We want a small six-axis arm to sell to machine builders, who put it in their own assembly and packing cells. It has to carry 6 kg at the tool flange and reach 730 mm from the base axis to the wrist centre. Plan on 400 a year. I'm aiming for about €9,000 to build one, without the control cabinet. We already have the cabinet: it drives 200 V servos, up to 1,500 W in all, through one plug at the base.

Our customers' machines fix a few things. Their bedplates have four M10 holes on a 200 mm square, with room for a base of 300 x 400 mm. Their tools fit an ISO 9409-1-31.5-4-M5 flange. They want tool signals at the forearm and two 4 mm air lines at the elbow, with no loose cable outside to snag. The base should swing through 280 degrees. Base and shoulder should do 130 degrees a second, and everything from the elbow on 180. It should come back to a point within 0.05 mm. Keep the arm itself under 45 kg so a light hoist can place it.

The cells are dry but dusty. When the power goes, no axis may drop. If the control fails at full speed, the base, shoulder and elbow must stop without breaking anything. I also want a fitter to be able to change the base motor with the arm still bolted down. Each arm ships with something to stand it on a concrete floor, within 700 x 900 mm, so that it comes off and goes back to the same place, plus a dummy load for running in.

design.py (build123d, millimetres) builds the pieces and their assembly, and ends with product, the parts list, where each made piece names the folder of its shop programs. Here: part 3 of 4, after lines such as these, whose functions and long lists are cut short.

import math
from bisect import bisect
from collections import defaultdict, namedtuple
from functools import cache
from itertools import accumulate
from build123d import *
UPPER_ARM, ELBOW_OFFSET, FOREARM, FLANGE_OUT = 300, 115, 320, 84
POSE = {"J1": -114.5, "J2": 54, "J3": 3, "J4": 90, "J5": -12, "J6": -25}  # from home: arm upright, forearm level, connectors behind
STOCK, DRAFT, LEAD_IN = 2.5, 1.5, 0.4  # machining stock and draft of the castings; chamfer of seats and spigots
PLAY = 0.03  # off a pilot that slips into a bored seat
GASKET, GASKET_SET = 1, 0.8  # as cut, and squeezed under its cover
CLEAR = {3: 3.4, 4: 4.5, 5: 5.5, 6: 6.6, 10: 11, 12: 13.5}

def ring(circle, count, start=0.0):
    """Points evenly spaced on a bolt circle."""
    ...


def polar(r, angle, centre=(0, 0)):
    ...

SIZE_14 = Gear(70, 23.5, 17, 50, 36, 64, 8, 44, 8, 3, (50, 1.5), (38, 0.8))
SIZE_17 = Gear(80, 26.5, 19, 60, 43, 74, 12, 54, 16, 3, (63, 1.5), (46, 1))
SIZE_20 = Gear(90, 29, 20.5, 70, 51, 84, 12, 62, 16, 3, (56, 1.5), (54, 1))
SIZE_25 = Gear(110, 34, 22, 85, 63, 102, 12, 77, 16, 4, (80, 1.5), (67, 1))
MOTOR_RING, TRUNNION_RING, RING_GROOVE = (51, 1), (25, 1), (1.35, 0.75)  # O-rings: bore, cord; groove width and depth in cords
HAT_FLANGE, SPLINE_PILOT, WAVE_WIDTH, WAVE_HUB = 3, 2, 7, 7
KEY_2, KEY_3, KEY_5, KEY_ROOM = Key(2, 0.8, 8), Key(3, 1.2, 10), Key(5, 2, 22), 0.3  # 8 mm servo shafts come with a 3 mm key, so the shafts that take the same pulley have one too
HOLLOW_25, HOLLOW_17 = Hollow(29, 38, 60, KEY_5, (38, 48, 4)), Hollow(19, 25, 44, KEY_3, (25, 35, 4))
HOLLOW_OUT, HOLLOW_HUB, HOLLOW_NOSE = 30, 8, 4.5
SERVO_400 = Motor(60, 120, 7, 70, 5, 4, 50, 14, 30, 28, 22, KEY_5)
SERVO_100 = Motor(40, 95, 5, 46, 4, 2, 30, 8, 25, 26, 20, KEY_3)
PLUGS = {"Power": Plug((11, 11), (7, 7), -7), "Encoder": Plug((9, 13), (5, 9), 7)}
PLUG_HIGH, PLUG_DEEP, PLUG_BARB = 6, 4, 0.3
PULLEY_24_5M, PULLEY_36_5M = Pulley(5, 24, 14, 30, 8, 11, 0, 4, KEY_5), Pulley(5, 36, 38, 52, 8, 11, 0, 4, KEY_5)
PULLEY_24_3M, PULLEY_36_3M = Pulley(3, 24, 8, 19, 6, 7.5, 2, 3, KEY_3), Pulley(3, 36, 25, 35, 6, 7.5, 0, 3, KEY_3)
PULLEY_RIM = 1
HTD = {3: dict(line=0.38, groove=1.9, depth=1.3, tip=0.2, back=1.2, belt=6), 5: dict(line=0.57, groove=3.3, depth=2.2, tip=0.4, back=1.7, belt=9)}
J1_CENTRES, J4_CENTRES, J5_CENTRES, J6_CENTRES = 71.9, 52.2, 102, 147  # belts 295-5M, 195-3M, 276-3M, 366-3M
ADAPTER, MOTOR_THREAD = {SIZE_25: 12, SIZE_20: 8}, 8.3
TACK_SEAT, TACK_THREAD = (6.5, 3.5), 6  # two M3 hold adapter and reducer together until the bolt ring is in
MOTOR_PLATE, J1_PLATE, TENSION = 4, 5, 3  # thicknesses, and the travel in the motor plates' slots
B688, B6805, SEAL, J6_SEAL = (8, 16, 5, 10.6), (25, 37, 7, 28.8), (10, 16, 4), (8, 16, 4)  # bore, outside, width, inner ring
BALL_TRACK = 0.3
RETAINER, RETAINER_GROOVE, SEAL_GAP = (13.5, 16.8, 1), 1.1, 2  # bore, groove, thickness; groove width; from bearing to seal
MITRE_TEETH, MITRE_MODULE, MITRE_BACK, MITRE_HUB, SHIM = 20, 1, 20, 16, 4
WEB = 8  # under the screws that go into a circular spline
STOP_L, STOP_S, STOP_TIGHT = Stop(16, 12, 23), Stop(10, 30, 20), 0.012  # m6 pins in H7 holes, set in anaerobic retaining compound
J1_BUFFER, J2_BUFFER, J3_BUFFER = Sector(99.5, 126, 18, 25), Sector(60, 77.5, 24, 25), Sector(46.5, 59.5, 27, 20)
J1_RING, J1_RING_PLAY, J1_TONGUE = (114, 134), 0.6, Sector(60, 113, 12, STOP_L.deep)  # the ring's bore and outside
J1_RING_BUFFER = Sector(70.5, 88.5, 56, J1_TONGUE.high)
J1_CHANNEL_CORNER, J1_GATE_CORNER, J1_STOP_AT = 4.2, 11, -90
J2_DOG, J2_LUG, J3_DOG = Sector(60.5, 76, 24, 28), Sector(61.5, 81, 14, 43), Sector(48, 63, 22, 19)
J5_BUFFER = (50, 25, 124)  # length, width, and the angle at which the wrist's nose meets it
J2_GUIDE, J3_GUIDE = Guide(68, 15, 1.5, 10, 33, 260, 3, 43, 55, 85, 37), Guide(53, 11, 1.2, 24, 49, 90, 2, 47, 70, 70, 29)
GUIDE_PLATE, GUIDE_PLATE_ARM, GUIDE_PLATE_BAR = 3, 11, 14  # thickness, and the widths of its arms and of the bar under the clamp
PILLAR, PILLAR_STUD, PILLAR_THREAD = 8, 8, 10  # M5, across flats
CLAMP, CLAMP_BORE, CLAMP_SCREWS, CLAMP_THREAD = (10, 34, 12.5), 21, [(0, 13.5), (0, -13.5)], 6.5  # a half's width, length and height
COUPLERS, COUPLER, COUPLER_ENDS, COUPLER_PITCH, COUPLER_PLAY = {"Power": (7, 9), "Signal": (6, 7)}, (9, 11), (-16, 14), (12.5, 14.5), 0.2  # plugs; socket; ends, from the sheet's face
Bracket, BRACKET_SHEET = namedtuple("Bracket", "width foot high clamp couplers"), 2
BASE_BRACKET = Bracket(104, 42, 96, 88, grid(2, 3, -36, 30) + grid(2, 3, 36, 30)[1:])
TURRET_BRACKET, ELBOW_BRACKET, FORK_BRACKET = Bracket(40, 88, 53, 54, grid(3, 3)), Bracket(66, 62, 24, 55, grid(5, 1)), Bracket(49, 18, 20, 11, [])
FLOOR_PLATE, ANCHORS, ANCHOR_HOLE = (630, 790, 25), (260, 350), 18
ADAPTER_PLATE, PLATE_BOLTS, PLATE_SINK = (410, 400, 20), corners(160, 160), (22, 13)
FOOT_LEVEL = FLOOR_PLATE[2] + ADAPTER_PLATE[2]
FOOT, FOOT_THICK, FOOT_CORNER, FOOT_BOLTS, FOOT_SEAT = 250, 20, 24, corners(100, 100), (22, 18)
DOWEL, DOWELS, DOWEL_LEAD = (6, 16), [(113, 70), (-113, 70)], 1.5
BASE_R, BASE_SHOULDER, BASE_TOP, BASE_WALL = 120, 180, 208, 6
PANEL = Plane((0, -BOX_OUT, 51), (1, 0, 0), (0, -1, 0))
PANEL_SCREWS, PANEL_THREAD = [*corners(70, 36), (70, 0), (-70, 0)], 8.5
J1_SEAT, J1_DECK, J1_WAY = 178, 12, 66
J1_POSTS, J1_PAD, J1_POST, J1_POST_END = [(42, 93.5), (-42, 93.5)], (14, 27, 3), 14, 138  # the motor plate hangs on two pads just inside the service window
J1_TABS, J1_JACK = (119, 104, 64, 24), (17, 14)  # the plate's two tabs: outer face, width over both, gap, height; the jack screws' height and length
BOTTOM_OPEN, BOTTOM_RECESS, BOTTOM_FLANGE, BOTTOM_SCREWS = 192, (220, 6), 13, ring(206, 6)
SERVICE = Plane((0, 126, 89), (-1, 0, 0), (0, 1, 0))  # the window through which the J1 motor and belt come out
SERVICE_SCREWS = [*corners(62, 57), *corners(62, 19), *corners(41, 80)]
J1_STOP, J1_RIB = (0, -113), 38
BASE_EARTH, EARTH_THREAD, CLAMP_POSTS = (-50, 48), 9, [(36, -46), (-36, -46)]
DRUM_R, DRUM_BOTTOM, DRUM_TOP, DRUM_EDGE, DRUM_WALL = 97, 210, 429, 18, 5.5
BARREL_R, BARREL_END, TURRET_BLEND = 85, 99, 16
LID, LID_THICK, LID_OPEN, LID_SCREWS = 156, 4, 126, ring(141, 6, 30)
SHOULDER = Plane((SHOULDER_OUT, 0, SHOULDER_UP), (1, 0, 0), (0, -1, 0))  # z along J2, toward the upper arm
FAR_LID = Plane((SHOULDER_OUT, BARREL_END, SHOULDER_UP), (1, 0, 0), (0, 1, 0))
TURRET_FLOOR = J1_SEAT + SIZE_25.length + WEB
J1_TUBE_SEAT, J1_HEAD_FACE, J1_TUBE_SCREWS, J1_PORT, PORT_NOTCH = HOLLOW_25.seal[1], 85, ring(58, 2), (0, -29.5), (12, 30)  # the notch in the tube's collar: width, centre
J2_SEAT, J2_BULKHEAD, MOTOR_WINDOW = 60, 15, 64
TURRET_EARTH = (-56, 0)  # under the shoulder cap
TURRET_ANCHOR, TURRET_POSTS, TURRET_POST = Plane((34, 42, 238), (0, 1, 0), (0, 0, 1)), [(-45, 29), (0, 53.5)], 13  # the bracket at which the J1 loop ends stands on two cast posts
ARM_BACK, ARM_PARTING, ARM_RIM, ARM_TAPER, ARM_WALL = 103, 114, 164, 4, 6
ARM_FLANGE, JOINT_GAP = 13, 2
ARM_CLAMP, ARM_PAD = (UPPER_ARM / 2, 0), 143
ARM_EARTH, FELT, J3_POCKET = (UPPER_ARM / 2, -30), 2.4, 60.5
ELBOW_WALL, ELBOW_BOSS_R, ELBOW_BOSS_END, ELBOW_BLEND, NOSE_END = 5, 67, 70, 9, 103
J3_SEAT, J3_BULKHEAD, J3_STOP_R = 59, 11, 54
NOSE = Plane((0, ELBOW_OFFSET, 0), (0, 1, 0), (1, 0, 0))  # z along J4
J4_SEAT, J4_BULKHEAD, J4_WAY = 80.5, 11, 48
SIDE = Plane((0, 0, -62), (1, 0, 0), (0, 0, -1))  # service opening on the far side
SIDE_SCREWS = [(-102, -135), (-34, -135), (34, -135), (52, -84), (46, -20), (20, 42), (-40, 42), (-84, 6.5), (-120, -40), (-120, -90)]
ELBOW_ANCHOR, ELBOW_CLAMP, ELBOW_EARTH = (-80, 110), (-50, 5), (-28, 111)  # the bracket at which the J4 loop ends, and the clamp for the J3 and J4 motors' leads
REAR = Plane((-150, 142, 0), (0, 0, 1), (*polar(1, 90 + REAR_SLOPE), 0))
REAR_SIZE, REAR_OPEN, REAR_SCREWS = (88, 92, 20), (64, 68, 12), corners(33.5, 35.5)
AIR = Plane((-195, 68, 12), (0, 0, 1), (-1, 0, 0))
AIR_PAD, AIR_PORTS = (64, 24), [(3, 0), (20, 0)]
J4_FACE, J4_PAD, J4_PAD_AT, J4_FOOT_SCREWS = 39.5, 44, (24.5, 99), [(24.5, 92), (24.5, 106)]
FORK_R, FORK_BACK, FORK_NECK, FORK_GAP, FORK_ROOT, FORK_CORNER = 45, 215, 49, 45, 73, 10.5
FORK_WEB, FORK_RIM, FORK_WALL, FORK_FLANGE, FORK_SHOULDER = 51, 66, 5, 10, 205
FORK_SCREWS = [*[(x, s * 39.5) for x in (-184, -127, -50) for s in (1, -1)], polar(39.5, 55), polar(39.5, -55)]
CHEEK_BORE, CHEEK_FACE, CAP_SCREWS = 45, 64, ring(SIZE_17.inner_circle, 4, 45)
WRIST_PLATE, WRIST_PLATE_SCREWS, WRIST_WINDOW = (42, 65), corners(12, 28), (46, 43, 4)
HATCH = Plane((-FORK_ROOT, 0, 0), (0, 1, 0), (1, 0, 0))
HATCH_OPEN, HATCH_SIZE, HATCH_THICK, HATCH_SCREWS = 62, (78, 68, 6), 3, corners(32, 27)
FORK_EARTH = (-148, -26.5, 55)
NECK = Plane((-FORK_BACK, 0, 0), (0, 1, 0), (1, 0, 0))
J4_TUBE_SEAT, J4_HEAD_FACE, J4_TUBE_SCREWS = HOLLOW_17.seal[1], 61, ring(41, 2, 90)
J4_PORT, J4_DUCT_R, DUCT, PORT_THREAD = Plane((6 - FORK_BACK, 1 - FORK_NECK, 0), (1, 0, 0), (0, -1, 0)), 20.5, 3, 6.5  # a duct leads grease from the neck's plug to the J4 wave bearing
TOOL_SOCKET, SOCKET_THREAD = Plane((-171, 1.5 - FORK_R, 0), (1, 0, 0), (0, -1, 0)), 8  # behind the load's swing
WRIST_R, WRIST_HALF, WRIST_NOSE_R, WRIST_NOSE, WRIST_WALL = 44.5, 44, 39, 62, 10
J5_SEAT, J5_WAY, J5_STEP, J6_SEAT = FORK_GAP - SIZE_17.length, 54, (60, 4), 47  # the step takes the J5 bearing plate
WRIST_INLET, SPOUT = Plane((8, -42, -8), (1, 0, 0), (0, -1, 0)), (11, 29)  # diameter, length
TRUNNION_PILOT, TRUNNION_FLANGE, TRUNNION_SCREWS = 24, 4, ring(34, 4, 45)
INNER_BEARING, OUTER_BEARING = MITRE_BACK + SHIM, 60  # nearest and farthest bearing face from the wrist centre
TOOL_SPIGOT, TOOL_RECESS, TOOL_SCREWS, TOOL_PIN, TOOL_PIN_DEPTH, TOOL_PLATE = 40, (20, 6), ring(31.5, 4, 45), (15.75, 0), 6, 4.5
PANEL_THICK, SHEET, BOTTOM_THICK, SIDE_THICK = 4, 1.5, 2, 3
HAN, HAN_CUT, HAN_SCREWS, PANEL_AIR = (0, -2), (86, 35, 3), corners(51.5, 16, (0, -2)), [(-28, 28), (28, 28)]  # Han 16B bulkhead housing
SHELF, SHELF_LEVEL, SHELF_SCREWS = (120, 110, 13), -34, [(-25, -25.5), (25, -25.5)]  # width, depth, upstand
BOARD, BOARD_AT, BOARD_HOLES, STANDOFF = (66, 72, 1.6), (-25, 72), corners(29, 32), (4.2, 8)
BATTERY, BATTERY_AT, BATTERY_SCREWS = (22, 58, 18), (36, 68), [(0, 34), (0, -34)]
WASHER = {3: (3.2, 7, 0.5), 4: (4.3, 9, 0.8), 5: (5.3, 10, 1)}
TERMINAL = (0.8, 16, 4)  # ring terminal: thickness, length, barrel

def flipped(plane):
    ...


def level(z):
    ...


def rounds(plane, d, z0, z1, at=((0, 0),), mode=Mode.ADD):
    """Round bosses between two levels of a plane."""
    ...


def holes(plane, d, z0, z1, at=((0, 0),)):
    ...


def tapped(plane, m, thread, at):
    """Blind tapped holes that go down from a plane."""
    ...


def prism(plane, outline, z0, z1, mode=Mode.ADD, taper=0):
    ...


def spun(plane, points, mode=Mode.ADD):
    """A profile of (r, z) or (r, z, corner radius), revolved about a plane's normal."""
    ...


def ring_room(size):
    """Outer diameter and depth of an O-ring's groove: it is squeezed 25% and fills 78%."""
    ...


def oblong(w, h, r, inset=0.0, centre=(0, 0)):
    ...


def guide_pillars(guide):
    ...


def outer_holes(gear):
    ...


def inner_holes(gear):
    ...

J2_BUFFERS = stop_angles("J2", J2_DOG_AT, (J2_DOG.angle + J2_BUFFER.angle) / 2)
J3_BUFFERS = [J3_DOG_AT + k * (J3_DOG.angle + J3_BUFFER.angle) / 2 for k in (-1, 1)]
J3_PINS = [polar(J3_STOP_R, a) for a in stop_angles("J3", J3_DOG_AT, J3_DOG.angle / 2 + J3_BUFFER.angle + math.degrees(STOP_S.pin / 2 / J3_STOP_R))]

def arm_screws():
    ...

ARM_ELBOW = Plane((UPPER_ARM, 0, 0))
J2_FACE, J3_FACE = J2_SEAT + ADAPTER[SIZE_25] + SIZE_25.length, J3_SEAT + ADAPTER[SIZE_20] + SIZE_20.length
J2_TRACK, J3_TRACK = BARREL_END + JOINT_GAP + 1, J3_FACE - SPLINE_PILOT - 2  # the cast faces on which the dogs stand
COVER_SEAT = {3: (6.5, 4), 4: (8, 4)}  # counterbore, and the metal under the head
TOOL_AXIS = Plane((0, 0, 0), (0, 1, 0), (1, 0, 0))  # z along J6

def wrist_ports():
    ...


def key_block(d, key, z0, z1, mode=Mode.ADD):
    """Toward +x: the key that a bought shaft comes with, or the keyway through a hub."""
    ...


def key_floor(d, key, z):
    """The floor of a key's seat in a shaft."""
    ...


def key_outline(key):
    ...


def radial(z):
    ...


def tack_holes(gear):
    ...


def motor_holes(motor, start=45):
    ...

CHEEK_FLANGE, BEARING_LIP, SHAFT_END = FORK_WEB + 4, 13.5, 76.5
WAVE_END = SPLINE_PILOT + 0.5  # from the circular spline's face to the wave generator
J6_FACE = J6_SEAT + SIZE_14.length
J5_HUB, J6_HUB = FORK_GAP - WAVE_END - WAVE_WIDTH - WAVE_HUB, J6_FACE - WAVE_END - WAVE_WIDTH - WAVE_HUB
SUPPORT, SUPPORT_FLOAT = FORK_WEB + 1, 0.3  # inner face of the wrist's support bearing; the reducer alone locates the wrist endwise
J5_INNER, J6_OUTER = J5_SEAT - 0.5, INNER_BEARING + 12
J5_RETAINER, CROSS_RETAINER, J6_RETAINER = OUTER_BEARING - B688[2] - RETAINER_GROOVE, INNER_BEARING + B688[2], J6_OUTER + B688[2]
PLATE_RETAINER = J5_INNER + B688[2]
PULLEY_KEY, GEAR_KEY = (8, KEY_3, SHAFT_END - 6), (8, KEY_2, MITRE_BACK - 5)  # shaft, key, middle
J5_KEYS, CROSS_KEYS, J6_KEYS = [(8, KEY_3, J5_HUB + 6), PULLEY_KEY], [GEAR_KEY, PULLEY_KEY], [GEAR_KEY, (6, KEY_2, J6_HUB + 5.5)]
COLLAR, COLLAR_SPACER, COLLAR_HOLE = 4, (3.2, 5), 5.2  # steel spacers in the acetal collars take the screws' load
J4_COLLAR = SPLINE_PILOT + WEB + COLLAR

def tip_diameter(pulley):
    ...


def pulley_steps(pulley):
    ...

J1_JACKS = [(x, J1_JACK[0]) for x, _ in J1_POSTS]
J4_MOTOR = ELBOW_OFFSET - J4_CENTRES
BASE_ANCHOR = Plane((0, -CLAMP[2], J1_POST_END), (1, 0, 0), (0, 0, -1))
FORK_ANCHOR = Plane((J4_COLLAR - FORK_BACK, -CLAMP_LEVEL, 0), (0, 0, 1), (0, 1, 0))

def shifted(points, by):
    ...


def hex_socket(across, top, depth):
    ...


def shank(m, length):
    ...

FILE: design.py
def nut(m, across, thick):
    with BuildPart() as piece:
        with BuildSketch():
            RegularPolygon(across / 2, 6, major_radius=False)
            Circle(m / 2, mode=Mode.SUBTRACT)
        extrude(amount=thick)
    return piece.part


def sleeve(bore, d, length):
    with BuildPart() as piece:
        rounds(Plane.XY, d, 0, length)
        holes(Plane.XY, bore, 0, length)
    return piece.part

def locating_pin(diamond=False):
    """The diamond pin is relieved toward the round one, so that their distance needn't be exact."""
    r, length = DOWEL[0] / 2, DOWEL[1]
    shank, head = r + STOP_TIGHT / 2, r - PLAY / 2
    with BuildPart() as pin:
        spun(Plane.XY, [(0, 0), (r - 0.5, 0), (shank, 0.5), (shank, length / 2), (head, length / 2), (head, length - 2.5), (r - 1.2, length), (0, length)])
        if diamond:
            with BuildSketch(level(length / 2)):
                Circle(2 * r)
                Polygon((r - 0.6, 0), (0, r + 1.5), (0.6 - r, 0), (0, -r - 1.5), align=None, mode=Mode.SUBTRACT)
            extrude(amount=length, mode=Mode.SUBTRACT)
    return pin.part


def parallel_key(key):
    with BuildPart() as piece:
        prism(Plane.XY, key_outline(key), 0, key.side)
    return piece.part


def ball_track(bearing, more=0.0):
    r, z, half = bearing[3] / 2 + more, bearing[2] / 2, 0.8 + more
    return [(r, 0), (r, z - half), (r + BALL_TRACK, z - half), (r + BALL_TRACK, z + half), (r, z + half), (r, 2 * z)]


def inner_ring(bearing):
    """With the row of balls, which keeps the two rings together."""
    with BuildPart() as race:
        spun(Plane.XY, [(bearing[0] / 2, 0), *ball_track(bearing), (bearing[0] / 2, bearing[2])])
    return race.part


def outer_ring(bearing):
    with BuildPart() as race:
        spun(Plane.XY, [(bearing[1] / 2, 0), (bearing[1] / 2, bearing[2]), *ball_track(bearing, 0.05)[::-1]])
    return race.part


def shaft_seal(bore, d, width):
    with BuildPart() as seal:
        spun(Plane.XY, [(bore / 2 + 0.6, 0), (d / 2, 0), (d / 2, width), (d / 2 - 1, width), (d / 2 - 1, 1.2), (bore / 2 + 1.2, 1.2), (bore / 2 + 0.8, width - 0.5), (bore / 2 - 0.1, width - 1)])
    return seal.part


def o_ring(bore, cord):
    with BuildPart() as seal:
        Torus((bore + cord) / 2, cord / 2)
    return seal.part


def ring_groove(plane, size):
    d, deep = ring_room(size)
    spun(plane, [(size[0] / 2, 0), (size[0] / 2, -deep), (d / 2, -deep), (d / 2, 0)], Mode.SUBTRACT)


def flexspline(gear, hollow=None):
    """The hat with its flange; a hollow unit closes it with the hub of its two input bearings."""
    r, rim, end = gear.cup / 2, (gear.d - PLAY) / 2, gear.length - WAVE_END
    with BuildPart() as hat:
        spun(Plane.XY, [(r - 0.6, 0), (rim - 0.3, 0), (rim, 0.3), (rim, HAT_FLANGE), (r, HAT_FLANGE), (r, end), (r - 0.6, end)])
        holes(Plane.XY, CLEAR[gear.m], 0, HAT_FLANGE, outer_holes(gear))
        if hollow:
            rounds(Plane.XY, gear.cup, 0, HAT_FLANGE)
            rounds(Plane.XY, hollow.hub, -HOLLOW_HUB, 0)
            rounds(Plane.XY, gear.cup - 5, 0, HAT_FLANGE + HOLLOW_HUB)
            holes(Plane.XY, hollow.shaft + PLAY, -HOLLOW_HUB, HAT_FLANGE + HOLLOW_HUB)
        else:
            ring_groove(flipped(Plane.XY), gear.o_ring)
        if gear in ADAPTER and not hollow:
            holes(Plane.XY, CLEAR[3], 0, HAT_FLANGE, tack_holes(gear))
    return hat.part


def raceway(gear, r):
    """The vee in which the crossed rollers run."""
    z = (HAT_FLANGE + gear.ring) / 2
    return [(r, z - 3.5), (r + 3.5, z), (r, z + 3.5)]


def output_bearing(gear, tacked=False):
    r, rim = gear.spline / 2 + PLAY, (gear.d - PLAY) / 2
    with BuildPart() as outer:
        spun(Plane.XY, [(rim, gear.ring), (rim, HAT_FLANGE), (r, HAT_FLANGE), *raceway(gear, r), (r, gear.ring)][::-1])
        holes(Plane.XY, CLEAR[gear.m], 0, gear.ring, outer_holes(gear))
        if tacked:
            holes(level(HAT_FLANGE), 3, 0, TACK_THREAD, tack_holes(gear))
    return outer.part


def circular_spline(gear):
    """The toothed ring, with the output bearing's inner ring and rollers."""
    r, cup, end = (gear.spline - PLAY) / 2, gear.cup / 2, gear.length
    with BuildPart() as spline:
        spun(Plane.XY, [(cup + 1, HAT_FLANGE + 1), (r, HAT_FLANGE + 1), *raceway(gear, r), (r, end - 0.3), (r - 0.3, end), (cup + 1, end), (cup + 1, end - SPLINE_PILOT),
                        (cup + 0.1, end - SPLINE_PILOT), (cup + 0.1, end - WAVE_END - WAVE_WIDTH), (cup + 1, end - WAVE_END - WAVE_WIDTH)])
        tapped(level(end), gear.m, 2.5 * gear.m, inner_holes(gear))
        ring_groove(level(end), gear.face_ring)
    return spline.part


def wave_generator(gear, bore=None, hollow=None):
    """The cam with its thin ball bearing: on a hollow shaft, or keyed to a wrist shaft or a motor."""
    end = gear.length - WAVE_END
    with BuildPart() as cam:
        rounds(Plane.XY, gear.cup - 1.3, end - WAVE_WIDTH, end)
        if hollow:
            rounds(Plane.XY, hollow.shaft - PLAY, -HOLLOW_OUT, gear.length + HOLLOW_NOSE)
            chamfer(cam.edges().sort_by(Axis.Z)[-1], 1)
            key_block(hollow.shaft, hollow.key, 1 - HOLLOW_OUT, -HOLLOW_HUB - 3)
            holes(Plane.XY, hollow.bore, -HOLLOW_OUT, gear.length + HOLLOW_NOSE)
        elif bore:
            rounds(Plane.XY, bore + 10, end - WAVE_WIDTH - WAVE_HUB, end)
            holes(Plane.XY, bore, 0, end)
            key_block(bore, KEY_3 if bore > 6 else KEY_2, 0, end, Mode.SUBTRACT)
            holes(radial(end - WAVE_WIDTH - WAVE_HUB / 2), 3, 0, bore + 5)
        else:
            tip = SERVO_400.shaft_length - ADAPTER[gear]
            rounds(Plane.XY, 26, 4, end)
            holes(Plane.XY, SERVO_400.shaft, 0, tip)
            key_block(SERVO_400.shaft, KEY_5, 0, tip, Mode.SUBTRACT)
            holes(Plane.XY, CLEAR[4], tip, end)
            holes(Plane.XY, 9, tip + 2, end)
    return cam.part


def motor_section(motor):
    with BuildSketch() as outline:
        Rectangle(motor.side, motor.side)
        Circle(motor.circle / 2, mode=Mode.INTERSECT)
        with Locations(*ring(motor.circle, 4, 45)):
            Circle(motor.m, mode=Mode.SUBTRACT)
    return outline.sketch


def stator(motor):
    back = motor.brake + motor.encoder - motor.length
    with BuildPart() as case:
        prism(Plane.XY, oblong(motor.side, motor.side, motor.m + 1), -motor.flange, 0)
        prism(Plane.XY, motor_section(motor), back, -motor.flange)
        rounds(Plane.XY, motor.pilot - PLAY, 0, 2.5)
        holes(Plane.XY, CLEAR[motor.m], -motor.flange, 0, motor_holes(motor))
        holes(Plane.XY, motor.shaft + PLAY, back, 2.5)
        holes(Plane.XY, motor.side / 2 + 1, back, -motor.flange - 3)
    return case.part


def rotor(motor):
    back = motor.brake + motor.encoder - motor.length
    with BuildPart() as spindle:
        rounds(Plane.XY, motor.shaft - PLAY, 8 - motor.length, motor.shaft_length)
        rounds(Plane.XY, motor.side / 2, back + 0.1, -motor.flange - 3.1)  # magnets
        rounds(Plane.XY, 0.6 * motor.side, back - 14, back - 11)  # brake disc
        rounds(Plane.XY, 0.4 * motor.side, 12 - motor.length, 13 - motor.length)  # code disc
        key_block(motor.shaft, motor.key, 6, 6 + motor.key.length)
        if motor.holes == 4:
            tapped(level(motor.shaft_length), 4, 10, [(0, 0)])
    return spindle.part


def brake(motor):
    back = motor.brake + motor.encoder - motor.length
    with BuildPart() as case:
        prism(Plane.XY, motor_section(motor), back - motor.brake, back)
        holes(Plane.XY, motor.shaft + PLAY, back - motor.brake, back)
        holes(Plane.XY, 0.6 * motor.side + 1, back - 14.2, back - 10.8)
    return case.part


def socket_face(motor):
    return Plane((motor.side / 2 - PLUG_HIGH - 1, 0, motor.encoder / 2 - motor.length), (0, 1, 0), (1, 0, 0))


def plug_tongue(plane, plug, mode=Mode.ADD):
    """One cut corner keys it, and a barb latches it."""
    x, y = (size / 2 for size in plug.tongue)
    with BuildSketch() as outline:
        Polygon((-x, -y), (x, -y), (x, y - 2), (x - 2, y), (-x, y), align=None)
    prism(plane, outline.sketch, -PLUG_DEEP, 0, mode)
    with BuildSketch(Plane(plane.origin, plane.y_dir, plane.x_dir)) as barb:
        Polygon((-y, -PLUG_DEEP), (-y, 1 - PLUG_DEEP), (-y - PLUG_BARB, 1 - PLUG_DEEP), align=None)
    extrude(barb.sketch, x, both=True, mode=mode)


def encoder(motor):
    face = socket_face(motor)
    with BuildPart() as cap:
        prism(Plane.XY, motor_section(motor), -motor.length, motor.encoder - motor.length)
        holes(face, 2 * motor.side, 0, PLUG_HIGH + 2)
        holes(Plane.XY, 0.4 * motor.side + 2, 4 - motor.length, motor.encoder - motor.length)
        for plug in PLUGS.values():
            plug_tongue(face.shift_origin(face.origin + face.x_dir * plug.at), plug, Mode.SUBTRACT)
    return cap.part


def motor_plug(plug):
    with BuildPart() as housing:
        prism(Plane.XY, oblong(*plug.body, 1.5), 0, PLUG_HIGH)
        plug_tongue(Plane.XY, plug)
        with Locations((0, 0.9 - plug.tongue[1] / 2, 0)):  # frees the latch
            Box(plug.tongue[0], 0.6, 2 * PLUG_DEEP, mode=Mode.SUBTRACT)
    return housing.part


def belt(small, large, centres):
    """The belt's back, from a pulley at the origin to one along +x; its teeth are left off."""
    form, a, b = HTD[small.pitch], tip_diameter(small) / 2, tip_diameter(large) / 2
    turn = math.degrees(math.acos((a - b) / centres))
    with BuildPart() as band:
        for more, mode in ((form["back"], Mode.ADD), (0.02, Mode.SUBTRACT)):
            with BuildSketch():
                with BuildLine():
                    near = ThreePointArc(*[polar(a + more, t) for t in (turn, 180, -turn)])
                    far = ThreePointArc(*[polar(b + more, t, (centres, 0)) for t in (-turn, 0, turn)])
                    Line(near @ 1, far @ 0)
                    Line(far @ 1, near @ 0)
                make_face()
            extrude(amount=form["belt"] / 2, both=True, mode=mode)
    return band.part


MITRE_SCREW = MITRE_BACK - 3.5


def mitre_gear():
    """Straight mitre gear; the origin is the apex of its pitch cone."""
    r, m, toe, s = MITRE_TEETH * MITRE_MODULE / 2, MITRE_MODULE, 0.68, math.sqrt(0.5)
    flank = [(-1.5 * m, 0.95 * m), (0, 0.72 * m), (m, 0.3 * m)]  # height over the pitch cone, half thickness
    heel = [Vector(r + h * s, side * t, r - h * s) for side in (1, -1) for h, t in flank[::side]]
    root = (r - 1.25 * m * s, r + 1.25 * m * s)
    with BuildPart() as gear:
        spun(Plane.XY, [(B688[0] / 2, root[1] * toe), (root[0] * toe, root[1] * toe), root, (MITRE_HUB / 2, root[1] + 1.5), (MITRE_HUB / 2, MITRE_BACK), (B688[0] / 2, MITRE_BACK)])
        with PolarLocations(0, MITRE_TEETH):
            add(Solid.make_loft([Wire.make_polygon([p * k for p in heel]) for k in (0.99, toe + 0.01)], ruled=True))
        holes(radial(MITRE_SCREW), 3, 0, MITRE_HUB)
        key_block(B688[0], KEY_2, 0, MITRE_BACK, Mode.SUBTRACT)
    return gear.part


def stop_pin(stop):  # ISO 8734
    with BuildPart() as pin:
        rounds(Plane.XY, stop.pin + STOP_TIGHT, -stop.deep, stop.out)
        chamfer(pin.edges().filter_by(GeomType.CIRCLE), 0.6)
    return pin.part


def retaining_ring():
    with BuildPart() as clip:
        add(sleeve(*RETAINER))
        Box(RETAINER[1], 4, RETAINER[2], align=(Align.MIN, Align.CENTER, Align.MIN), mode=Mode.SUBTRACT)
    return clip.part


def washer(m):  # ISO 7089
    return sleeve(*WASHER[m])


def grease_plug(m, length, head):  # DIN 908
    with BuildPart() as plug:
        spun(Plane.XY, [*shank(m, length), (m / 2 + 2, 0), (m / 2 + 2, head), (0, head)])
        hex_socket(m / 2, head, m / 2)
    return plug.part


def ring_terminal():
    thick, length, barrel = TERMINAL
    with BuildPart() as lug:
        rounds(Plane.XY, 8, 0, thick)
        Box(9, 3, thick, align=(Align.MIN, Align.CENTER, Align.MIN))
        rounds(radial(barrel / 2 + 0.1), barrel, 7, length)
        holes(Plane.XY, 4.3, 0, thick)
    return lug.part


def coupler(plug):
    """Plug and socket, mated. The socket's collar and its two barbed arms hold it in a sheet that lies on z = 0; the plug points to -z."""
    (width, high), (start, end), barb = COUPLER, COUPLER_ENDS, PLUG_BARB + COUPLER_PLAY
    with BuildPart() as pair:
        prism(Plane.XY, oblong(width, high, 0.5), -4, end)
        prism(level(BRACKET_SHEET), oblong(width + 2, high + 2, 1), 0, 1.5)
        for side in (1, -1):
            with BuildSketch(Plane.YZ.rotated((0, 0, 90 - 90 * side))):
                Polygon((high / 2, -2), (high / 2 + barb, 0), (high / 2, 0), align=None)
            extrude(amount=2, both=True)
            with Locations((0, side * (high / 2 - 1.1), -1)):
                Box(width, 0.6, 6, mode=Mode.SUBTRACT)
        prism(Plane.XY, oblong(*plug, 2.5), start, -4)
    return pair.part


def hex_pillar(length):
    with BuildPart() as pillar:
        with BuildSketch():
            RegularPolygon(PILLAR / 2, 6, major_radius=False)
        extrude(amount=length)
        spun(Plane.XY, [*shank(5, PILLAR_STUD), (0, 0)])
        tapped(level(length), 5, PILLAR_THREAD, [(0, 0)])
    return pillar.part


def air_union():
    with BuildPart() as union:
        with BuildSketch():
            RegularPolygon(6.5, 6, major_radius=False)
        extrude(amount=5)
        spun(Plane.XY, [*shank(10, 8), (5.5, 0), (5.5, 14, 1), (3.5, 14), (3.5, 16), (5, 16), (5, 17.5), (0, 17.5)])
        holes(Plane.XY, 3, -8, 18)
    return union.part


def tool_socket():
    with BuildPart() as socket:
        spun(Plane.XY, [(0, -15), (6, -15), (6, -8), (8, -8), (8, 0), (10, 0), (10, 3), (7.5, 3), (7.5, 11, 1.5), (0, 11)])
    return socket.part


def base_connector():
    with BuildPart() as housing:
        prism(Plane.XY, oblong(113, 43, 4), 0, 4)
        prism(Plane.XY, oblong(93, 42, 5), 4, 28)
        prism(Plane.XY, oblong(85, 35, 3), 20, 28, Mode.SUBTRACT)
        prism(Plane.XY, oblong(80, 33, 2), -18, 0)  # the insert
        holes(Plane.XY, 1.8, 12, 20, [(5.5 * (i - 5.5), 4.6 * (j - 2.5)) for i in range(12) for j in range(6)])
        holes(Plane.XY, CLEAR[4], 0, 4, shifted(HAN_SCREWS, (0, -HAN[1])))
    return housing.part


def battery_box():
    with BuildPart() as box:
        prism(Plane.XY, oblong(*BATTERY[:2], 3), 0, BATTERY[2])
        prism(Plane.XY, oblong(12, BATTERY[1] + 20, 4), 0, 3)
        holes(Plane.XY, CLEAR[3], 0, 3, BATTERY_SCREWS)
    return box.part


# ================================================================ assembly: each joint places its copies and lists its steps
# Every screw and set screw of the drives and bolt rings goes in with medium thread locker, which also seals the through holes at J1 and J4 and is not listed as a join
BASE = Pos(0, 0, FOOT_LEVEL)
TURRET = BASE * Rot(0, 0, 90 + POSE["J1"])
J2_FRAME = TURRET * SHOULDER.location
ARM = J2_FRAME * Rot(0, 0, 90 - POSE["J2"])
ELBOW = ARM * Pos(UPPER_ARM, 0, 0) * Rot(0, 0, -90 - POSE["J3"])
FORK = ELBOW * Pos(FOREARM, ELBOW_OFFSET, 0) * Rot(POSE["J4"], 0, 0)
WRIST = FORK * Rot(0, 0, POSE["J5"])
J6_FRAME = WRIST * TOOL_AXIS.location
FLANGE = J6_FRAME * Rot(0, 0, POSE["J6"])
OVER = Rot(180, 0, 0)
PANEL_FRAME = BASE * PANEL.location * Pos(0, 0, GASKET_SET)
SHELF_FRAME = PANEL_FRAME * Pos(0, SHELF_LEVEL) * Rot(-90, 0, 0)
STUDS = {  # each link that holds a motor or its leads has an earth stud: its place, and the ways that its terminals point
    "base": (BASE * Pos(*BASE_EARTH, J1_POST_END) * OVER, (140, 90)),
    "turret": (TURRET * FAR_LID.location * Pos(*TURRET_EARTH), (35, -35)),
    "upper arm": (ARM * Pos(*ARM_EARTH, ARM_PAD), (0, 180)),
    "elbow": (ELBOW * Pos(*ELBOW_EARTH, J4_PAD) * OVER, (70, 110)),
    "forearm": (FORK * Pos(*FORK_EARTH), (180,))}
BRACKETS = {  # piece, sizes, place, and whether the couplers' plugs lie on the outside of the angle
    "base": ("Cable clamp plate", BASE_BRACKET, BASE * BASE_ANCHOR.location, True),
    "turret": ("Turret cable plate", TURRET_BRACKET, TURRET * TURRET_ANCHOR.location, True),
    "elbow": ("Cable bracket", ELBOW_BRACKET, ELBOW * Pos(*ELBOW_ANCHOR, J4_PAD) * OVER, False),
    "forearm": ("Forearm cable bracket", FORK_BRACKET, FORK * FORK_ANCHOR.location, False)}
COUPLED = {  # the leads that part at each bracket, in the order of its windows
    "base": [*[f"J{n} Encoder" for n in range(2, 7)], "Tool", *[f"J{n} Power" for n in range(2, 7)]],
    "turret": [*[f"J{n} {kind}" for kind in PLUGS for n in range(3, 7)], "Tool"],
    "elbow": ["J5 Power", "J5 Encoder", "Tool", "J6 Encoder", "J6 Power"]}
MOTORS = {  # servo, its watts, the link that carries it, and its place
    "J1": (SERVO_400, 400, "base", BASE * Pos(0, J1_CENTRES, J1_POST_END - J1_PLATE) * Rot(0, 0, -90)),
    "J2": (SERVO_400, 400, "turret", J2_FRAME * Pos(0, 0, J2_SEAT) * Rot(0, 0, 180)),
    "J3": (SERVO_400, 400, "elbow", ELBOW * Pos(0, 0, J3_SEAT) * Rot(0, 0, 180)),
    "J4": (SERVO_100, 100, "elbow", ELBOW * NOSE.location * Pos(-J4_CENTRES, 0, J4_FACE) * Rot(0, 0, -90)),
    "J5": (SERVO_100, 100, "forearm", FORK * Pos(-J5_CENTRES, 0, FORK_WEB) * Rot(0, 0, 90)),
    "J6": (SERVO_100, 100, "forearm", FORK * OVER * Pos(-J6_CENTRES, 0, FORK_WEB) * Rot(0, 0, -90))}
places, bodies, joins = defaultdict(list), defaultdict(list), []


def up(frame, z):
    return frame * Pos(0, 0, z)


def point(frame, *xyz):
    return [round(v, 4) for v in (frame * Pos(*xyz)).position]


def way(frame, *xyz):
    return [round(v, 7) for v in (frame * Pos(*(xyz or (0, 0, 1)))).position - frame.position]


def place(piece, link, *frames):
    """Sets copies of a piece on a link, and gives their names."""
    names = [f"{piece}-{len(places[piece]) + k + 1}" for k in range(len(frames))]
    places[piece] += frames
    bodies[link] += names
    return names


def step(names, frame, travel):
    """Puts copies in along a frame's z; a negative travel comes from below."""
    return {"put": names, "from": way(frame, 0, 0, math.copysign(1, travel)), "travel": abs(travel)}


def fit(piece, link, frame, travel=40):
    return step(place(piece, link, frame), frame, travel)


def screws(piece, link, frame, at=((0, 0),)):
    return step(place(piece, link, *[frame * Pos(x, y) for x, y in at]), frame, int(piece.rpartition("x")[2]) + 4)


def slot_screws(m, length, link, frame, at):
    """Screws on washers, which clamp a motor's slotted plate or a tube's collar."""
    return [step(place(f"Washer M{m}", link, *[frame * Pos(x, y) for x, y in at]), frame, 10), screws(f"Screw M{m}x{length}", link, up(frame, WASHER[m][2]), at)]


def stop_pins(piece, casting, link, frame, at):
    pins = place(piece, link, *[frame * Pos(x, y) for x, y in at])
    joins.extend([pin, casting, "glue"] for pin in pins)
    return step(pins, frame, 50)


def buffers(piece, backing, link, frame, angles, travel=40):
    """Each is bonded to the lug that backs it, and is captive in the joint's ring-shaped room."""
    blocks = place(piece, link, *[frame * Rot(0, 0, angle) for angle in angles])
    joins.extend([block, backing, "glue"] for block in blocks)
    return step(blocks, frame, travel)


def fit_guide(joint, guide, link, frame):
    posts = place("Long hex pillar" if guide is J2_GUIDE else "Hex pillar", link, *[frame * Pos(*at, guide.seat) for at in guide_pillars(guide)])
    return [step(posts, frame, 60), fit(f"{joint} cable guide", link, frame, 110)]


def guide_clamp(guide, frame):
    """The seat of the clamp over a guide; its x points away from the joint's axis."""
    return frame * Rot(0, 0, guide.at) * Pos(guide.clamp, 0, guide.seat + guide.pillar + GUIDE_PLATE)


def clamp_arm_leads():
    """The span over each joint is held on the housing at one end and on the upper arm at the other, so that no motion reaches a plug."""
    steps = cable_clamp("Medium", "upper arm", ARM * Pos(*ARM_CLAMP, ARM_PAD))
    for joint, guide, link, frame in (("J2", J2_GUIDE, "turret", J2_FRAME), ("J3", J3_GUIDE, "elbow", ELBOW)):
        top = up(frame, guide.seat + guide.pillar)
        plate = top * Rot(0, 0, guide.at)
        steps += [{"put": place(f"{joint} clamp plate", link, plate), "path": [way(plate, -20, 0, 1), way(plate, 0, 0, 40)]},
                  {"put": place("Button screw M5x10", link, *[top * Pos(*at, GUIDE_PLATE) for at in guide_pillars(guide)]), "from": way(top), "travel": 35},
                  *cable_clamp("Medium", link, guide_clamp(guide, frame))]
    return steps


def earth_stud(link):
    frame, ways = STUDS[link]
    return [*[fit("Ring terminal", link, terminal(link, k), 10) for k in range(len(ways))], screws("Screw M4x8", link, up(frame, len(ways) * TERMINAL[0]))]


def terminal(link, k):
    frame, ways = STUDS[link]
    return up(frame, k * TERMINAL[0]) * Rot(0, 0, ways[k])


def key_name(key):
    return f"Key {key.side}x{key.side}x{key.length}"


def fit_key(link, frame, d, key, z):
    return fit(key_name(key), link, frame * key_floor(d, key, z).location, 5)


def grub(link, frame, z, d, key, m=3):
    """A set screw whose tip bears on the key of a shaft."""
    length = 2 * m - 2
    return screws(f"Set screw M{m}x{length}", link, up(frame * radial(z).location, d / 2 + key.out + length))


def group(name, steps, frame, travel):
    return [{"group": name, "steps": steps}, step(["@" + name], frame, travel)]


def close(lid, gasket, screw, link, frame, under_head, at):
    return [fit(gasket, link, up(frame, (GASKET_SET - GASKET) / 2)), fit(lid, link, up(frame, GASKET_SET)), screws(screw, link, up(frame, GASKET_SET + under_head), at)]


def servo(joint):
    _, watts, link, frame = MOTORS[joint]
    names = [place(f"Servo {watts} W {part}", joint + " rotor" if part == "rotor" else link, frame)[0] for part in ("stator", "rotor", "brake", "encoder")]
    return {"put": names}


def servo_screws(joint, piece):
    motor, _, link, frame = MOTORS[joint]
    return screws(piece, link, up(frame, -motor.flange) * OVER, motor_holes(motor, -45))


def servo_plugs(joint):
    motor, _, link, frame = MOTORS[joint]
    face = frame * socket_face(motor).location
    plugs = [place(f"{kind} plug", link, face * Pos(plug.at, 0))[0] for kind, plug in PLUGS.items()]
    joins.extend([plug, bodies[joint + " rotor"][0].replace("rotor", "encoder"), "snap"] for plug in plugs)
    return {"put": plugs, "path": [way(face, 0, 0, 8), way(frame, 0, 0, -70)]} if joint in ("J2", "J3") else step(plugs, face, 6)


def reducer(joint, fixed, frame, moving, turned_frame, travel=50):
    """Flexspline and output bearing on one link, circular spline on the other."""
    return step(place(f"{joint} flexspline", fixed, frame) + place(f"{joint} output bearing", fixed, frame) + place(f"{joint} circular spline", moving, turned_frame), frame, travel)


def seal_ring(size, link, frame, side=-1):
    """An O-ring whose groove lies under the frame (side -1) or over it."""
    return fit("O-ring {}x{}".format(*size), link, up(frame, side * ring_room(size)[1] / 2))


def bearing(name, frame, link, spindle, pressed, seat_of, travel=40):
    """Only one ring, the inner or the outer, is pressed."""
    rings = {"outer": place(f"Bearing {name} outer", link, frame), "inner": place(f"Bearing {name} inner", spindle, frame)}
    joins.append([*rings[pressed], seat_of, "press"])
    return step(rings["outer"] + rings["inner"], frame, travel)


def retain(housing, link, frame):
    clip = fit("Retaining ring", link, frame, 50)
    joins.append([*clip["put"], housing, "snap"])
    return clip


def belt_on(joint, link, frame):
    return {"put": place(f"{joint} belt", link, frame), "in_place": "threaded"}  # slipped over both pulleys while the motor is slack


def teeth_middle(pulley):
    return pulley.hub_length + PULLEY_RIM + pulley.width / 2


MOTOR_PULLEY = MOTOR_PLATE + 0.5  # from a 40 mm motor's face to its pulley


def small_pulley(link, frame, travel=30):
    return [fit("Small pulley", link, frame, travel), grub(link, frame, PULLEY_24_3M.hub_length / 2, PULLEY_24_3M.bore, PULLEY_24_3M.key)]


def hollow_unit(joint, gear, pulley, fixed, frame, moving, turned_frame):
    """A hollow reducer with its input pulley, whose teeth end flush with the shaft."""
    unit, wheel = reducer(joint, fixed, frame, moving, turned_frame), up(frame, pulley_steps(pulley)[1][1][1] - HOLLOW_OUT) * OVER
    unit["put"] += place(f"{joint} wave generator", joint + " input", frame)
    steps = [unit, fit(f"{joint} input pulley", joint + " input", wheel), grub(joint + " input", wheel, pulley.hub_length / 2, pulley.bore, pulley.key, pulley.m)]
    return [*group(joint + " reducer", steps, frame, 80), seal_ring(gear.face_ring, moving, up(turned_frame, gear.length))]


def with_seal(joint, hollow, casting, link, frame, face):
    """A casting goes onto a hollow unit with its lip seal pressed in, the lip toward the grease, and its felt ring glued on."""
    joins.extend([[f"{joint} shaft seal-1", f"{casting}-1", "press"], [f"{joint} dust ring-1", f"{casting}-1", "glue"]])
    return group(f"sealed {link}", [fit(casting, link, frame), fit(f"{joint} shaft seal", link, up(face, hollow.seal[2] + LEAD_IN) * OVER, 15),
                                    fit(f"{joint} dust ring", link, up(face, -SPLINE_PILOT - (JOINT_GAP + FELT) / 2), -15)], face, 40)


def direct_drive(joint, gear, frame, moving, turned_frame, screw):
    """Motor, adapter, wave generator, O-ring and reducer go together on the bench, and then into the link."""
    motor, _, link, at = MOTORS[joint]
    thick = ADAPTER[gear]
    steps = [servo(joint), seal_ring(MOTOR_RING, link, frame, 1), fit(f"{joint} motor adapter", link, frame), servo_screws(joint, "Screw M5x14"),
             fit(f"{joint} wave generator", joint + " rotor", up(at, thick)), screws("Screw M4x10", joint + " rotor", up(at, motor.shaft_length + 2)),
             seal_ring(gear.o_ring, link, up(frame, thick), 1), reducer(joint, link, up(frame, thick), moving, up(turned_frame, thick)),
             screws(f"Screw M3x{thick + 4}", link, up(frame, TACK_SEAT[1]) * OVER, [(x, -y) for x, y in tack_holes(gear)]), seal_ring(gear.face_ring, moving, up(turned_frame, thick + gear.length))]
    return [*group(joint + " drive", steps, frame, 170), screws(screw, link, up(frame, thick + gear.ring), outer_holes(gear)), servo_plugs(joint)]


def cable_clamp(size, link, seat_at, screw="Screw M3x30"):
    axis = seat_at * Plane((-CLAMP[0] / 2, 0, CLAMP[2]), (0, 1, 0), (1, 0, 0)).location
    parts = ("Clamp half", axis * Rot(0, 0, 180)), (f"{size} clamp insert", axis), ("Clamp half", axis)
    return [*[step(place(piece, link, frame), seat_at, 25) for piece, frame in parts], screws(screw, link, up(seat_at, 2 * CLAMP[2]), CLAMP_SCREWS)]


def coupler_frame(link, lead):
    _, size, frame, outside = BRACKETS[link]
    window = frame * Plane.XZ.location * Pos(*size.couplers[COUPLED[link].index(lead)])
    return window * OVER if outside else up(window, -BRACKET_SHEET)


def fit_bracket(link):
    """A harness bracket with the sockets of its couplers."""
    piece, _, frame, _ = BRACKETS[link]
    steps = [fit(piece, link, frame)]
    if link in COUPLED:
        sockets = [place("Power coupler" if "Power" in lead else "Signal coupler", link, coupler_frame(link, lead))[0] for lead in COUPLED[link]]
        joins.extend([socket, piece + "-1", "snap"] for socket in sockets)
        steps.append(step(sockets, coupler_frame(link, "Tool"), 20))
    return steps


def bracket_clamp(link):
    _, size, frame, _ = BRACKETS[link]
    return (frame * Plane.XZ.location if link == "base" else up(frame, BRACKET_SHEET)) * Pos(0, size.clamp) * Rot(0, 0, 90)


def collar_spacers(link, frame, at):
    return step(place("Collar spacer", link, *[frame * Pos(x, y) for x, y in at]), frame, 10)


def connector_drawer():
    front, board = up(PANEL_FRAME, PANEL_THICK), SHELF_FRAME * Pos(*BOARD_AT)
    posts = place("Standoff", "base", *[board * Pos(x, y) for x, y in BOARD_HOLES])
    joins.extend([post, "Battery shelf-1", "press"] for post in posts)  # self-clinching
    shelf = [fit("Battery shelf", "base", SHELF_FRAME), step(posts, board, -12), fit("Connector plate", "base", PANEL_FRAME),
             screws("Screw M3x5", "base", up(PANEL_FRAME, -SHEET) * Rot(0, 180, 0), SHELF_SCREWS),
             fit("Encoder board", "base", up(board, STANDOFF[1])), screws("Screw M3x6", "base", up(board, STANDOFF[1] + BOARD[2]), BOARD_HOLES),
             fit("Battery box", "base", SHELF_FRAME * Pos(*BATTERY_AT, SHEET)), screws("Button screw M3x8", "base", SHELF_FRAME * Pos(*BATTERY_AT) * OVER, BATTERY_SCREWS),
             step(place("Nut", "base", *[SHELF_FRAME * Pos(x, y, SHEET + 3) for x, y in shifted(BATTERY_SCREWS, BATTERY_AT)]), SHELF_FRAME, 20),
             fit("Base connector", "base", front * Pos(*HAN)), screws("Screw M4x8", "base", up(front, 4), HAN_SCREWS),
             step(place("Air union", "base", *[front * Pos(x, y) for x, y in PANEL_AIR]), front, 15), step(place("Union nut", "base", *[PANEL_FRAME * Pos(x, y) * OVER for x, y in PANEL_AIR]), front, -10)]
    return [fit("Connector gasket", "base", up(PANEL_FRAME, -(GASKET + GASKET_SET) / 2)), *group("connector drawer", shelf, front, 130), screws("Button screw M4x12", "base", front, PANEL_SCREWS)]


def build_base():
    """All work on the J1 belt is done through the service window, on the mounted arm: the jack screws face it, and a key swings 75 degrees on the two slot screws.
    For a new belt the motor slides out; the couplers and the clamp behind it are opened, the earth lead and the air tubes freed, and the belt passes over the leads' ends."""
    seat_at, motor, posts = up(BASE, J1_SEAT), MOTORS["J1"][3], up(BASE, J1_POST_END) * OVER
    wheel, plate = up(motor, J1_PLATE + 1), BASE * Pos(0, J1_TABS[0], J1_POST_END - J1_PLATE) * Rot(0, 0, 180)
    drive = [servo("J1"), fit("J1 motor plate", "base", plate), servo_screws("J1", "Screw M5x12"), fit("J1 motor pulley", "J1 rotor", wheel),
             grub("J1 rotor", wheel, PULLEY_24_5M.hub_length / 2, SERVO_400.shaft, SERVO_400.key, PULLEY_24_5M.m), servo_plugs("J1")]
    jacks = up(plate * Plane.XZ.location, J1_POSTS[0][1] + J1_PAD[1] / 2 + J1_JACK[1] - J1_TABS[0])
    track = up(BASE, BASE_TOP - J1_TONGUE.high) * Rot(0, 0, J1_STOP_AT)
    stop = [fit("J1 stop ring", "base", track), stop_pins("Large stop pin", "J1 stop ring-1", "base", up(BASE, BASE_TOP), [J1_STOP]), fit("J1 buffer", "base", up(track, J1_TONGUE.high))]
    plates = [fit("Floor plate", "base", Pos()), fit("Adapter plate", "base", Pos(0, 0, FLOOR_PLATE[2])), screws("Screw M12x25", "base", up(BASE, -PLATE_SINK[1]), PLATE_BOLTS),
              *[fit(pin, "base", BASE * Pos(*at, -DOWEL[1] / 2), 20) for pin, at in zip(("Locating pin", "Diamond pin"), DOWELS)]]
    joins.extend([["Locating pin-1", "Adapter plate-1", "press"], ["Diamond pin-1", "Adapter plate-1", "press"], ["J1 buffer-1", "Large stop pin-1", "press"], ["J1 stop ring-1", "Base-1", "rests"]])
    steps = [fit("Base", "base", BASE), *hollow_unit("J1", SIZE_25, PULLEY_36_5M, "base", seat_at, "turret", up(TURRET, J1_SEAT)),
             screws("Screw M4x30", "base", up(seat_at, SIZE_25.ring), outer_holes(SIZE_25)),
             *group("J1 lower anchor", fit_bracket("base"), posts, 150), screws("Button screw M5x10", "base", up(posts, BRACKET_SHEET), [(x, -y) for x, y in CLAMP_POSTS]),
             *cable_clamp("Large", "base", bracket_clamp("base")), *earth_stud("base"),
             {"group": "J1 motor", "steps": drive}, {"put": ["@J1 motor"], "path": [[0, 0, -0.5], [0, 110, 0]]},
             *slot_screws(5, 14, "base", up(BASE, J1_POST_END - J1_PLATE) * Rot(0, 180, 0), J1_POSTS), belt_on("J1", "base", up(wheel, teeth_middle(PULLEY_24_5M))),
             screws(f"Screw M4x{J1_JACK[1]}", "base", jacks, J1_JACKS), *connector_drawer(),
             *close("Service cover", "Service gasket", "Button screw M4x10", "base", BASE * SERVICE.location, SIDE_THICK, SERVICE_SCREWS),
             *close("Bottom cover", "Bottom gasket", "Button screw M4x10", "base", up(BASE, BOTTOM_RECESS[1]) * OVER, BOTTOM_THICK, BOTTOM_SCREWS),
             *group("J1 stop", stop, track, 30), buffers("J1 ring buffer", "Base-1", "base", track, [k * (J1_TONGUE.angle + J1_RING_BUFFER.angle) / 2 for k in (-1, 1)])]
    return [*plates, *group("base", steps, BASE, 30), screws("Screw M10x35", "base", up(BASE, FOOT_SEAT[1]), FOOT_BOLTS)]

def build_turret():
    floor = up(TURRET, TURRET_FLOOR)
    anchor = [*fit_bracket("turret"), *cable_clamp("Large", "turret", bracket_clamp("turret"))]
    joins.append(["J2 dust ring-1", "Turret-1", "glue"])
    return [*with_seal("J1", HOLLOW_25, "Turret", "turret", TURRET, up(floor, -WEB)), screws("Screw M4x16", "turret", floor, inner_holes(SIZE_25)),
            fit("J1 cable tube", "turret", TURRET, 300), collar_spacers("turret", floor, J1_TUBE_SCREWS), *slot_screws(3, 12, "turret", up(floor, COLLAR), J1_TUBE_SCREWS),
            fit("Small grease plug", "turret", floor * Pos(*J1_PORT), 15),
            {"group": "J1 loop anchor", "steps": anchor}, {"put": ["@J1 loop anchor"], "path": [[0, 0, 8], way(TURRET, 2, -TURRET_ANCHOR.origin.Y, 0), [0, 0, 200]]},
            screws("Button screw M5x10", "turret", up(TURRET, TURRET_ANCHOR.origin.Z + BRACKET_SHEET), TURRET_POSTS),
            *earth_stud("turret"), *fit_guide("J2", J2_GUIDE, "turret", J2_FRAME),
            buffers("J2 buffer", "Turret-1", "turret", up(J2_FRAME, J2_GUIDE.seat + J2_LUG.high - J2_BUFFER.high), J2_BUFFERS),
            *direct_drive("J2", SIZE_25, up(J2_FRAME, J2_SEAT), "upper arm", up(ARM, J2_SEAT), "Screw M4x45"), fit("J2 dust ring", "turret", up(J2_FRAME, BARREL_END + (JOINT_GAP - FELT) / 2))]


def build_upper_arm():
    steps = [fit("Upper arm", "upper arm", ARM), buffers("J3 buffer", "Upper arm-1", "upper arm", ARM * Pos(UPPER_ARM, 0, J3_TRACK - J3_BUFFER.high), J3_BUFFERS, -40), *earth_stud("upper arm"),
             step(place("Grease plug", "upper arm", up(ARM, J2_FACE + WEB), ARM * Pos(UPPER_ARM, 0, J3_FACE + WEB)), ARM, 15)]
    return [*group("upper arm", steps, ARM, 60), screws("Screw M4x16", "upper arm", up(ARM, J2_FACE + WEB), inner_holes(SIZE_25))]


def elbow_anchors():
    """One clamp ends the J4 loop, whose couplers are parted to change the J4 belt; the other steadies the leads of the J3 and J4 motors."""
    past_motor = [way(ELBOW, *move) for move in ((-12, 0, -1), (0, 0, -68), (18, 0, 0), (0, 0, -50))]
    return [{"group": "wrist couplers", "steps": fit_bracket("elbow")}, {"put": ["@wrist couplers"], "path": past_motor}, *cable_clamp("Small", "elbow", bracket_clamp("elbow"), "Screw M3x35"),
            *cable_clamp("Small", "elbow", ELBOW * Pos(*ELBOW_CLAMP, J4_PAD) * OVER * Rot(0, 0, 90))]


def build_elbow():
    seat_at, motor, boss = up(ELBOW * NOSE.location, J4_SEAT), MOTORS["J4"][3], ARM * ARM_ELBOW.location
    bracket = ELBOW * Plane((J4_FACE + MOTOR_PLATE, J4_MOTOR, J4_PAD), (0, -1, 0), (0, 0, -1)).location
    drive = [servo("J4"), step(place("J4 motor bracket", "elbow", bracket), motor, 40), servo_screws("J4", "Screw M4x10"), *small_pulley("J4 rotor", up(motor, MOTOR_PULLEY))]
    steps = [fit("Elbow housing", "elbow", ELBOW), {"group": "J4 motor", "steps": drive}, {"put": ["@J4 motor"], "path": [way(ELBOW, 0, 0, -4), way(ELBOW, -40, 3, 0), way(ELBOW, 0, 0, -130)]},
             *slot_screws(4, 12, "elbow", up(ELBOW, J4_PAD - MOTOR_PLATE) * OVER, [(x, -y) for x, y in J4_FOOT_SCREWS]), servo_plugs("J4"),
             *hollow_unit("J4", SIZE_17, PULLEY_36_3M, "elbow", seat_at, "forearm", seat_at * Rot(0, 0, POSE["J4"])), screws("Screw M3x25", "elbow", up(seat_at, SIZE_17.ring), outer_holes(SIZE_17)),
             belt_on("J4", "elbow", up(motor, MOTOR_PULLEY + teeth_middle(PULLEY_24_3M)) * Rot(0, 0, 90)),
             *direct_drive("J3", SIZE_20, up(ELBOW, J3_SEAT), "upper arm", up(boss, J3_SEAT), "Screw M3x35"), stop_pins("Small stop pin", "Elbow housing-1", "elbow", up(ELBOW, ELBOW_BOSS_END), J3_PINS),
             fit("J3 dust ring", "elbow", up(ELBOW, ELBOW_BOSS_END + (JOINT_GAP - FELT) / 2)), *fit_guide("J3", J3_GUIDE, "elbow", ELBOW), *earth_stud("elbow"), *elbow_anchors(),
             step(place("Air union", "elbow", *[ELBOW * AIR.location * Pos(x, y) for x, y in AIR_PORTS]), ELBOW * AIR.location, 15), *build_forearm()]
    joins.append(["J3 dust ring-1", "Elbow housing-1", "glue"])
    return [*group("elbow", steps, ELBOW, -80), screws("Screw M3x14", "upper arm", up(boss, J3_FACE + WEB), inner_holes(SIZE_20))]


def mitre(link, frame, moves):
    """Spacer, key, gear and set screw go on at the shaft's inner end."""
    spacer, gear = [{"put": place(piece, link, frame), "path": moves} for piece in ("Gear spacer", "Mitre gear")]
    return [spacer, fit_key(link, frame, *GEAR_KEY), gear, grub(link, frame, MITRE_SCREW, *GEAR_KEY[:2])]


def build_wrist():
    spindle, j6_seat, j5_seat = J6_FRAME * Rot(0, 0, 90), up(J6_FRAME, J6_SEAT), up(WRIST, J5_SEAT) * Rot(0, 0, 15)
    j6_input = [fit("J6 input shaft", "J6 input", spindle), *[bearing(688, up(J6_FRAME, z), "wrist", "J6 input", "inner", "J6 input shaft-1", travel) for z, travel in ((INNER_BEARING, -40), (J6_OUTER, 40))]]
    j5_plate = [fit("J5 bearing plate", "wrist", WRIST), bearing(688, up(WRIST, J5_INNER), "wrist", "J5 input", "outer", "J5 bearing plate-1"), retain("J5 bearing plate-1", "wrist", up(WRIST, PLATE_RETAINER))]
    steps = [fit("Wrist body", "wrist", WRIST), *group("J6 input", j6_input, spindle, 70), retain("Wrist body-1", "wrist", up(J6_FRAME, J6_RETAINER)), fit("J6 shaft seal", "wrist", up(J6_FRAME, J6_RETAINER + SEAL_GAP - 0.5)),
             fit_key("J6 input", spindle, *J6_KEYS[1]), fit("J6 wave generator", "J6 input", up(spindle, J6_SEAT)),
             {"put": grub("J6 input", spindle, J6_HUB + WAVE_HUB / 2, *J6_KEYS[1][:2])["put"], "path": [way(spindle, 16, 0, 0), way(spindle, 0, 0, 30)]},
             *mitre("J6 input", spindle, [way(WRIST, -17, 0, 0), way(WRIST, 0, 0, 70)]), *group("J5 bearing plate", j5_plate, WRIST, 50), *[fit("Small grease plug", "wrist", WRIST * port.location, 12) for port in (*wrist_ports(), WRIST_INLET)],
             seal_ring(SIZE_14.o_ring, "wrist", j6_seat, 1), reducer("J6", "wrist", j6_seat, "flange", up(FLANGE, J6_SEAT)), screws("Screw M3x22", "wrist", up(j6_seat, SIZE_14.ring), outer_holes(SIZE_14)),
             seal_ring(SIZE_14.face_ring, "flange", up(FLANGE, J6_FACE)), fit("Tool flange", "flange", FLANGE), screws("Screw M3x10", "flange", up(FLANGE, J6_FACE + TOOL_PLATE), inner_holes(SIZE_14)),
             seal_ring(SIZE_17.o_ring, "wrist", j5_seat, 1), reducer("J5", "wrist", j5_seat, "forearm", up(FORK, J5_SEAT)), screws("Screw M3x25", "wrist", up(j5_seat, SIZE_17.ring), outer_holes(SIZE_17)),
             seal_ring(SIZE_17.face_ring, "forearm", up(FORK, FORK_GAP))]  # grease holds it in its groove
    joins.extend([name, "Wrist body-1", "press"] for name in ("J6 shaft seal-1", "J5 bearing plate-1"))
    return group("wrist", steps, FORK * TOOL_AXIS.location, 100)


def build_forearm():
    """The J5 and J6 motors, their plugs and their belts are reached under the two fork covers."""
    neck, hatch, far, cross = FORK * NECK.location, FORK * HATCH.location, FORK * OVER, WRIST * OVER * Rot(0, 0, 180 / MITRE_TEETH)
    anchor = [*fit_bracket("forearm"), *cable_clamp("Small", "forearm", bracket_clamp("forearm"))]  # clamped to the wrist's leads on the bench
    steps = [*with_seal("J4", HOLLOW_17, "Forearm", "forearm", FORK, up(neck, SPLINE_PILOT)), screws("Screw M3x14", "forearm", up(neck, SPLINE_PILOT + WEB), inner_holes(SIZE_17)),
             fit("J4 cable tube", "forearm", neck, 220), collar_spacers("forearm", up(neck, SPLINE_PILOT + WEB), J4_TUBE_SCREWS), *group("J4 loop anchor", anchor, neck, 150),
             screws("Screw M3x12", "forearm", up(neck, J4_COLLAR + BRACKET_SHEET), J4_TUBE_SCREWS), fit("Small grease plug", "forearm", FORK * J4_PORT.location, 12),
             *close("Fork hatch", "Hatch gasket", "Button screw M3x10", "forearm", hatch, HATCH_THICK, HATCH_SCREWS), step(place("J5 buffer", "forearm", up(FORK, -J5_BUFFER[1] / 2)), hatch, 30),
             *earth_stud("forearm"), fit("Tool socket", "forearm", FORK * TOOL_SOCKET.location), *build_wrist()]
    retained = up(FORK, J5_RETAINER + RETAINER_GROOVE) * OVER
    j5_input = [fit("J5 input shaft", "J5 input", FORK), bearing(688, up(FORK, OUTER_BEARING - B688[2]), "forearm", "J5 input", "inner", "J5 input shaft-1"), fit("J5 bearing housing", "forearm", FORK),
                retain("J5 bearing housing-1", "forearm", retained), fit("Shaft seal", "forearm", up(retained, SEAL_GAP)), fit_key("J5 input", FORK, *J5_KEYS[0]),
                fit("J5 wave generator", "J5 input", up(FORK, J5_SEAT), -30), grub("J5 input", FORK, J5_HUB + WAVE_HUB / 2, *J5_KEYS[0][:2])]
    joins.extend([["Shaft seal-1", "J5 bearing housing-1", "press"], ["J5 buffer-1", "Fork hatch-1", "glue"]])
    cross_shaft = [fit("J6 cross shaft", "J6 cross shaft", cross), bearing(688, up(cross, INNER_BEARING), "wrist", "J6 cross shaft", "inner", "J6 cross shaft-1", -40)]
    trunnion = [fit("Wrist trunnion", "wrist", WRIST * OVER), seal_ring(TRUNNION_RING, "wrist", up(WRIST, -WRIST_HALF), 1), *group("cross shaft", cross_shaft, cross, 60), retain("Wrist trunnion-1", "wrist", up(cross, CROSS_RETAINER)),
                fit("Shaft seal", "wrist", up(cross, OUTER_BEARING - B688[2] - SEAL_GAP) * OVER, -40),  # its lip faces the mitre gears and keeps their grease from the J6 belt
                bearing(688, up(cross, OUTER_BEARING - B688[2]), "wrist", "J6 cross shaft", "inner", "J6 cross shaft-1"), *mitre("J6 cross shaft", cross, [way(cross, 0, 0, -30)])]
    joins.append(["Shaft seal-2", "Wrist trunnion-1", "press"])
    cap = [fit("Wrist bearing cap", "forearm", far), bearing(6805, up(far, SUPPORT), "forearm", "wrist", "outer", "Wrist bearing cap-1", -20)]
    steps += [seal_ring(SIZE_17.face_ring, "forearm", up(FORK, FORK_WEB)), *group("J5 input", j5_input, FORK, 50), screws("Screw M3x16", "forearm", up(FORK, CHEEK_FLANGE), inner_holes(SIZE_17)),
              *group("trunnion", trunnion, far, 70), screws("Screw M3x10", "wrist", up(WRIST * OVER, WRIST_HALF + TRUNNION_FLANGE), TRUNNION_SCREWS),
              *group("bearing cap", cap, far, 40), screws("Screw M3x10", "forearm", up(far, CHEEK_FLANGE), CAP_SCREWS)]
    for joint, link, spindle, side, centres in (("J5", "J5 input", FORK, FORK, J5_CENTRES), ("J6", "J6 cross shaft", cross, far, J6_CENTRES)):
        plate, motor = side * Pos(-centres, 0, FORK_WEB), MOTORS[joint][3]
        drive = [servo(joint), fit("Wrist motor plate", "forearm", plate), servo_screws(joint, "Screw M4x10"), *small_pulley(joint + " rotor", up(motor, MOTOR_PULLEY)), servo_plugs(joint)]
        steps += [*group(joint + " motor", drive, plate, 120), *slot_screws(3, 10, "forearm", up(plate, MOTOR_PLATE), WRIST_PLATE_SCREWS), fit_key(link, spindle, *PULLEY_KEY), *small_pulley(link, up(spindle, SHAFT_END) * OVER, -30),
                  belt_on(joint, "forearm", up(plate, MOTOR_PULLEY + teeth_middle(PULLEY_24_3M))),
                  *close("Fork cover", "Fork gasket", "Screw M3x10", "forearm", up(side, FORK_RIM), COVER_SEAT[3][1], FORK_SCREWS)]
    return steps


def close_covers():
    return [*close("Turret lid", "Lid gasket", "Button screw M4x12", "turret", up(TURRET, DRUM_TOP), LID_THICK, LID_SCREWS),
            *close("Shoulder cap", "Lid gasket", "Screw M4x12", "turret", TURRET * FAR_LID.location, COVER_SEAT[4][1], LID_SCREWS),
            *close("Upper arm cover", "Upper arm gasket", "Screw M4x12", "upper arm", up(ARM, ARM_RIM), COVER_SEAT[4][1], arm_screws()),
            *close("Elbow side cover", "Elbow side gasket", "Button screw M4x10", "elbow", ELBOW * SIDE.location, SIDE_THICK, SIDE_SCREWS),
            *close("Elbow rear cover", "Elbow rear gasket", "Screw M4x12", "elbow", ELBOW * REAR.location, COVER_SEAT[4][1], REAR_SCREWS)]
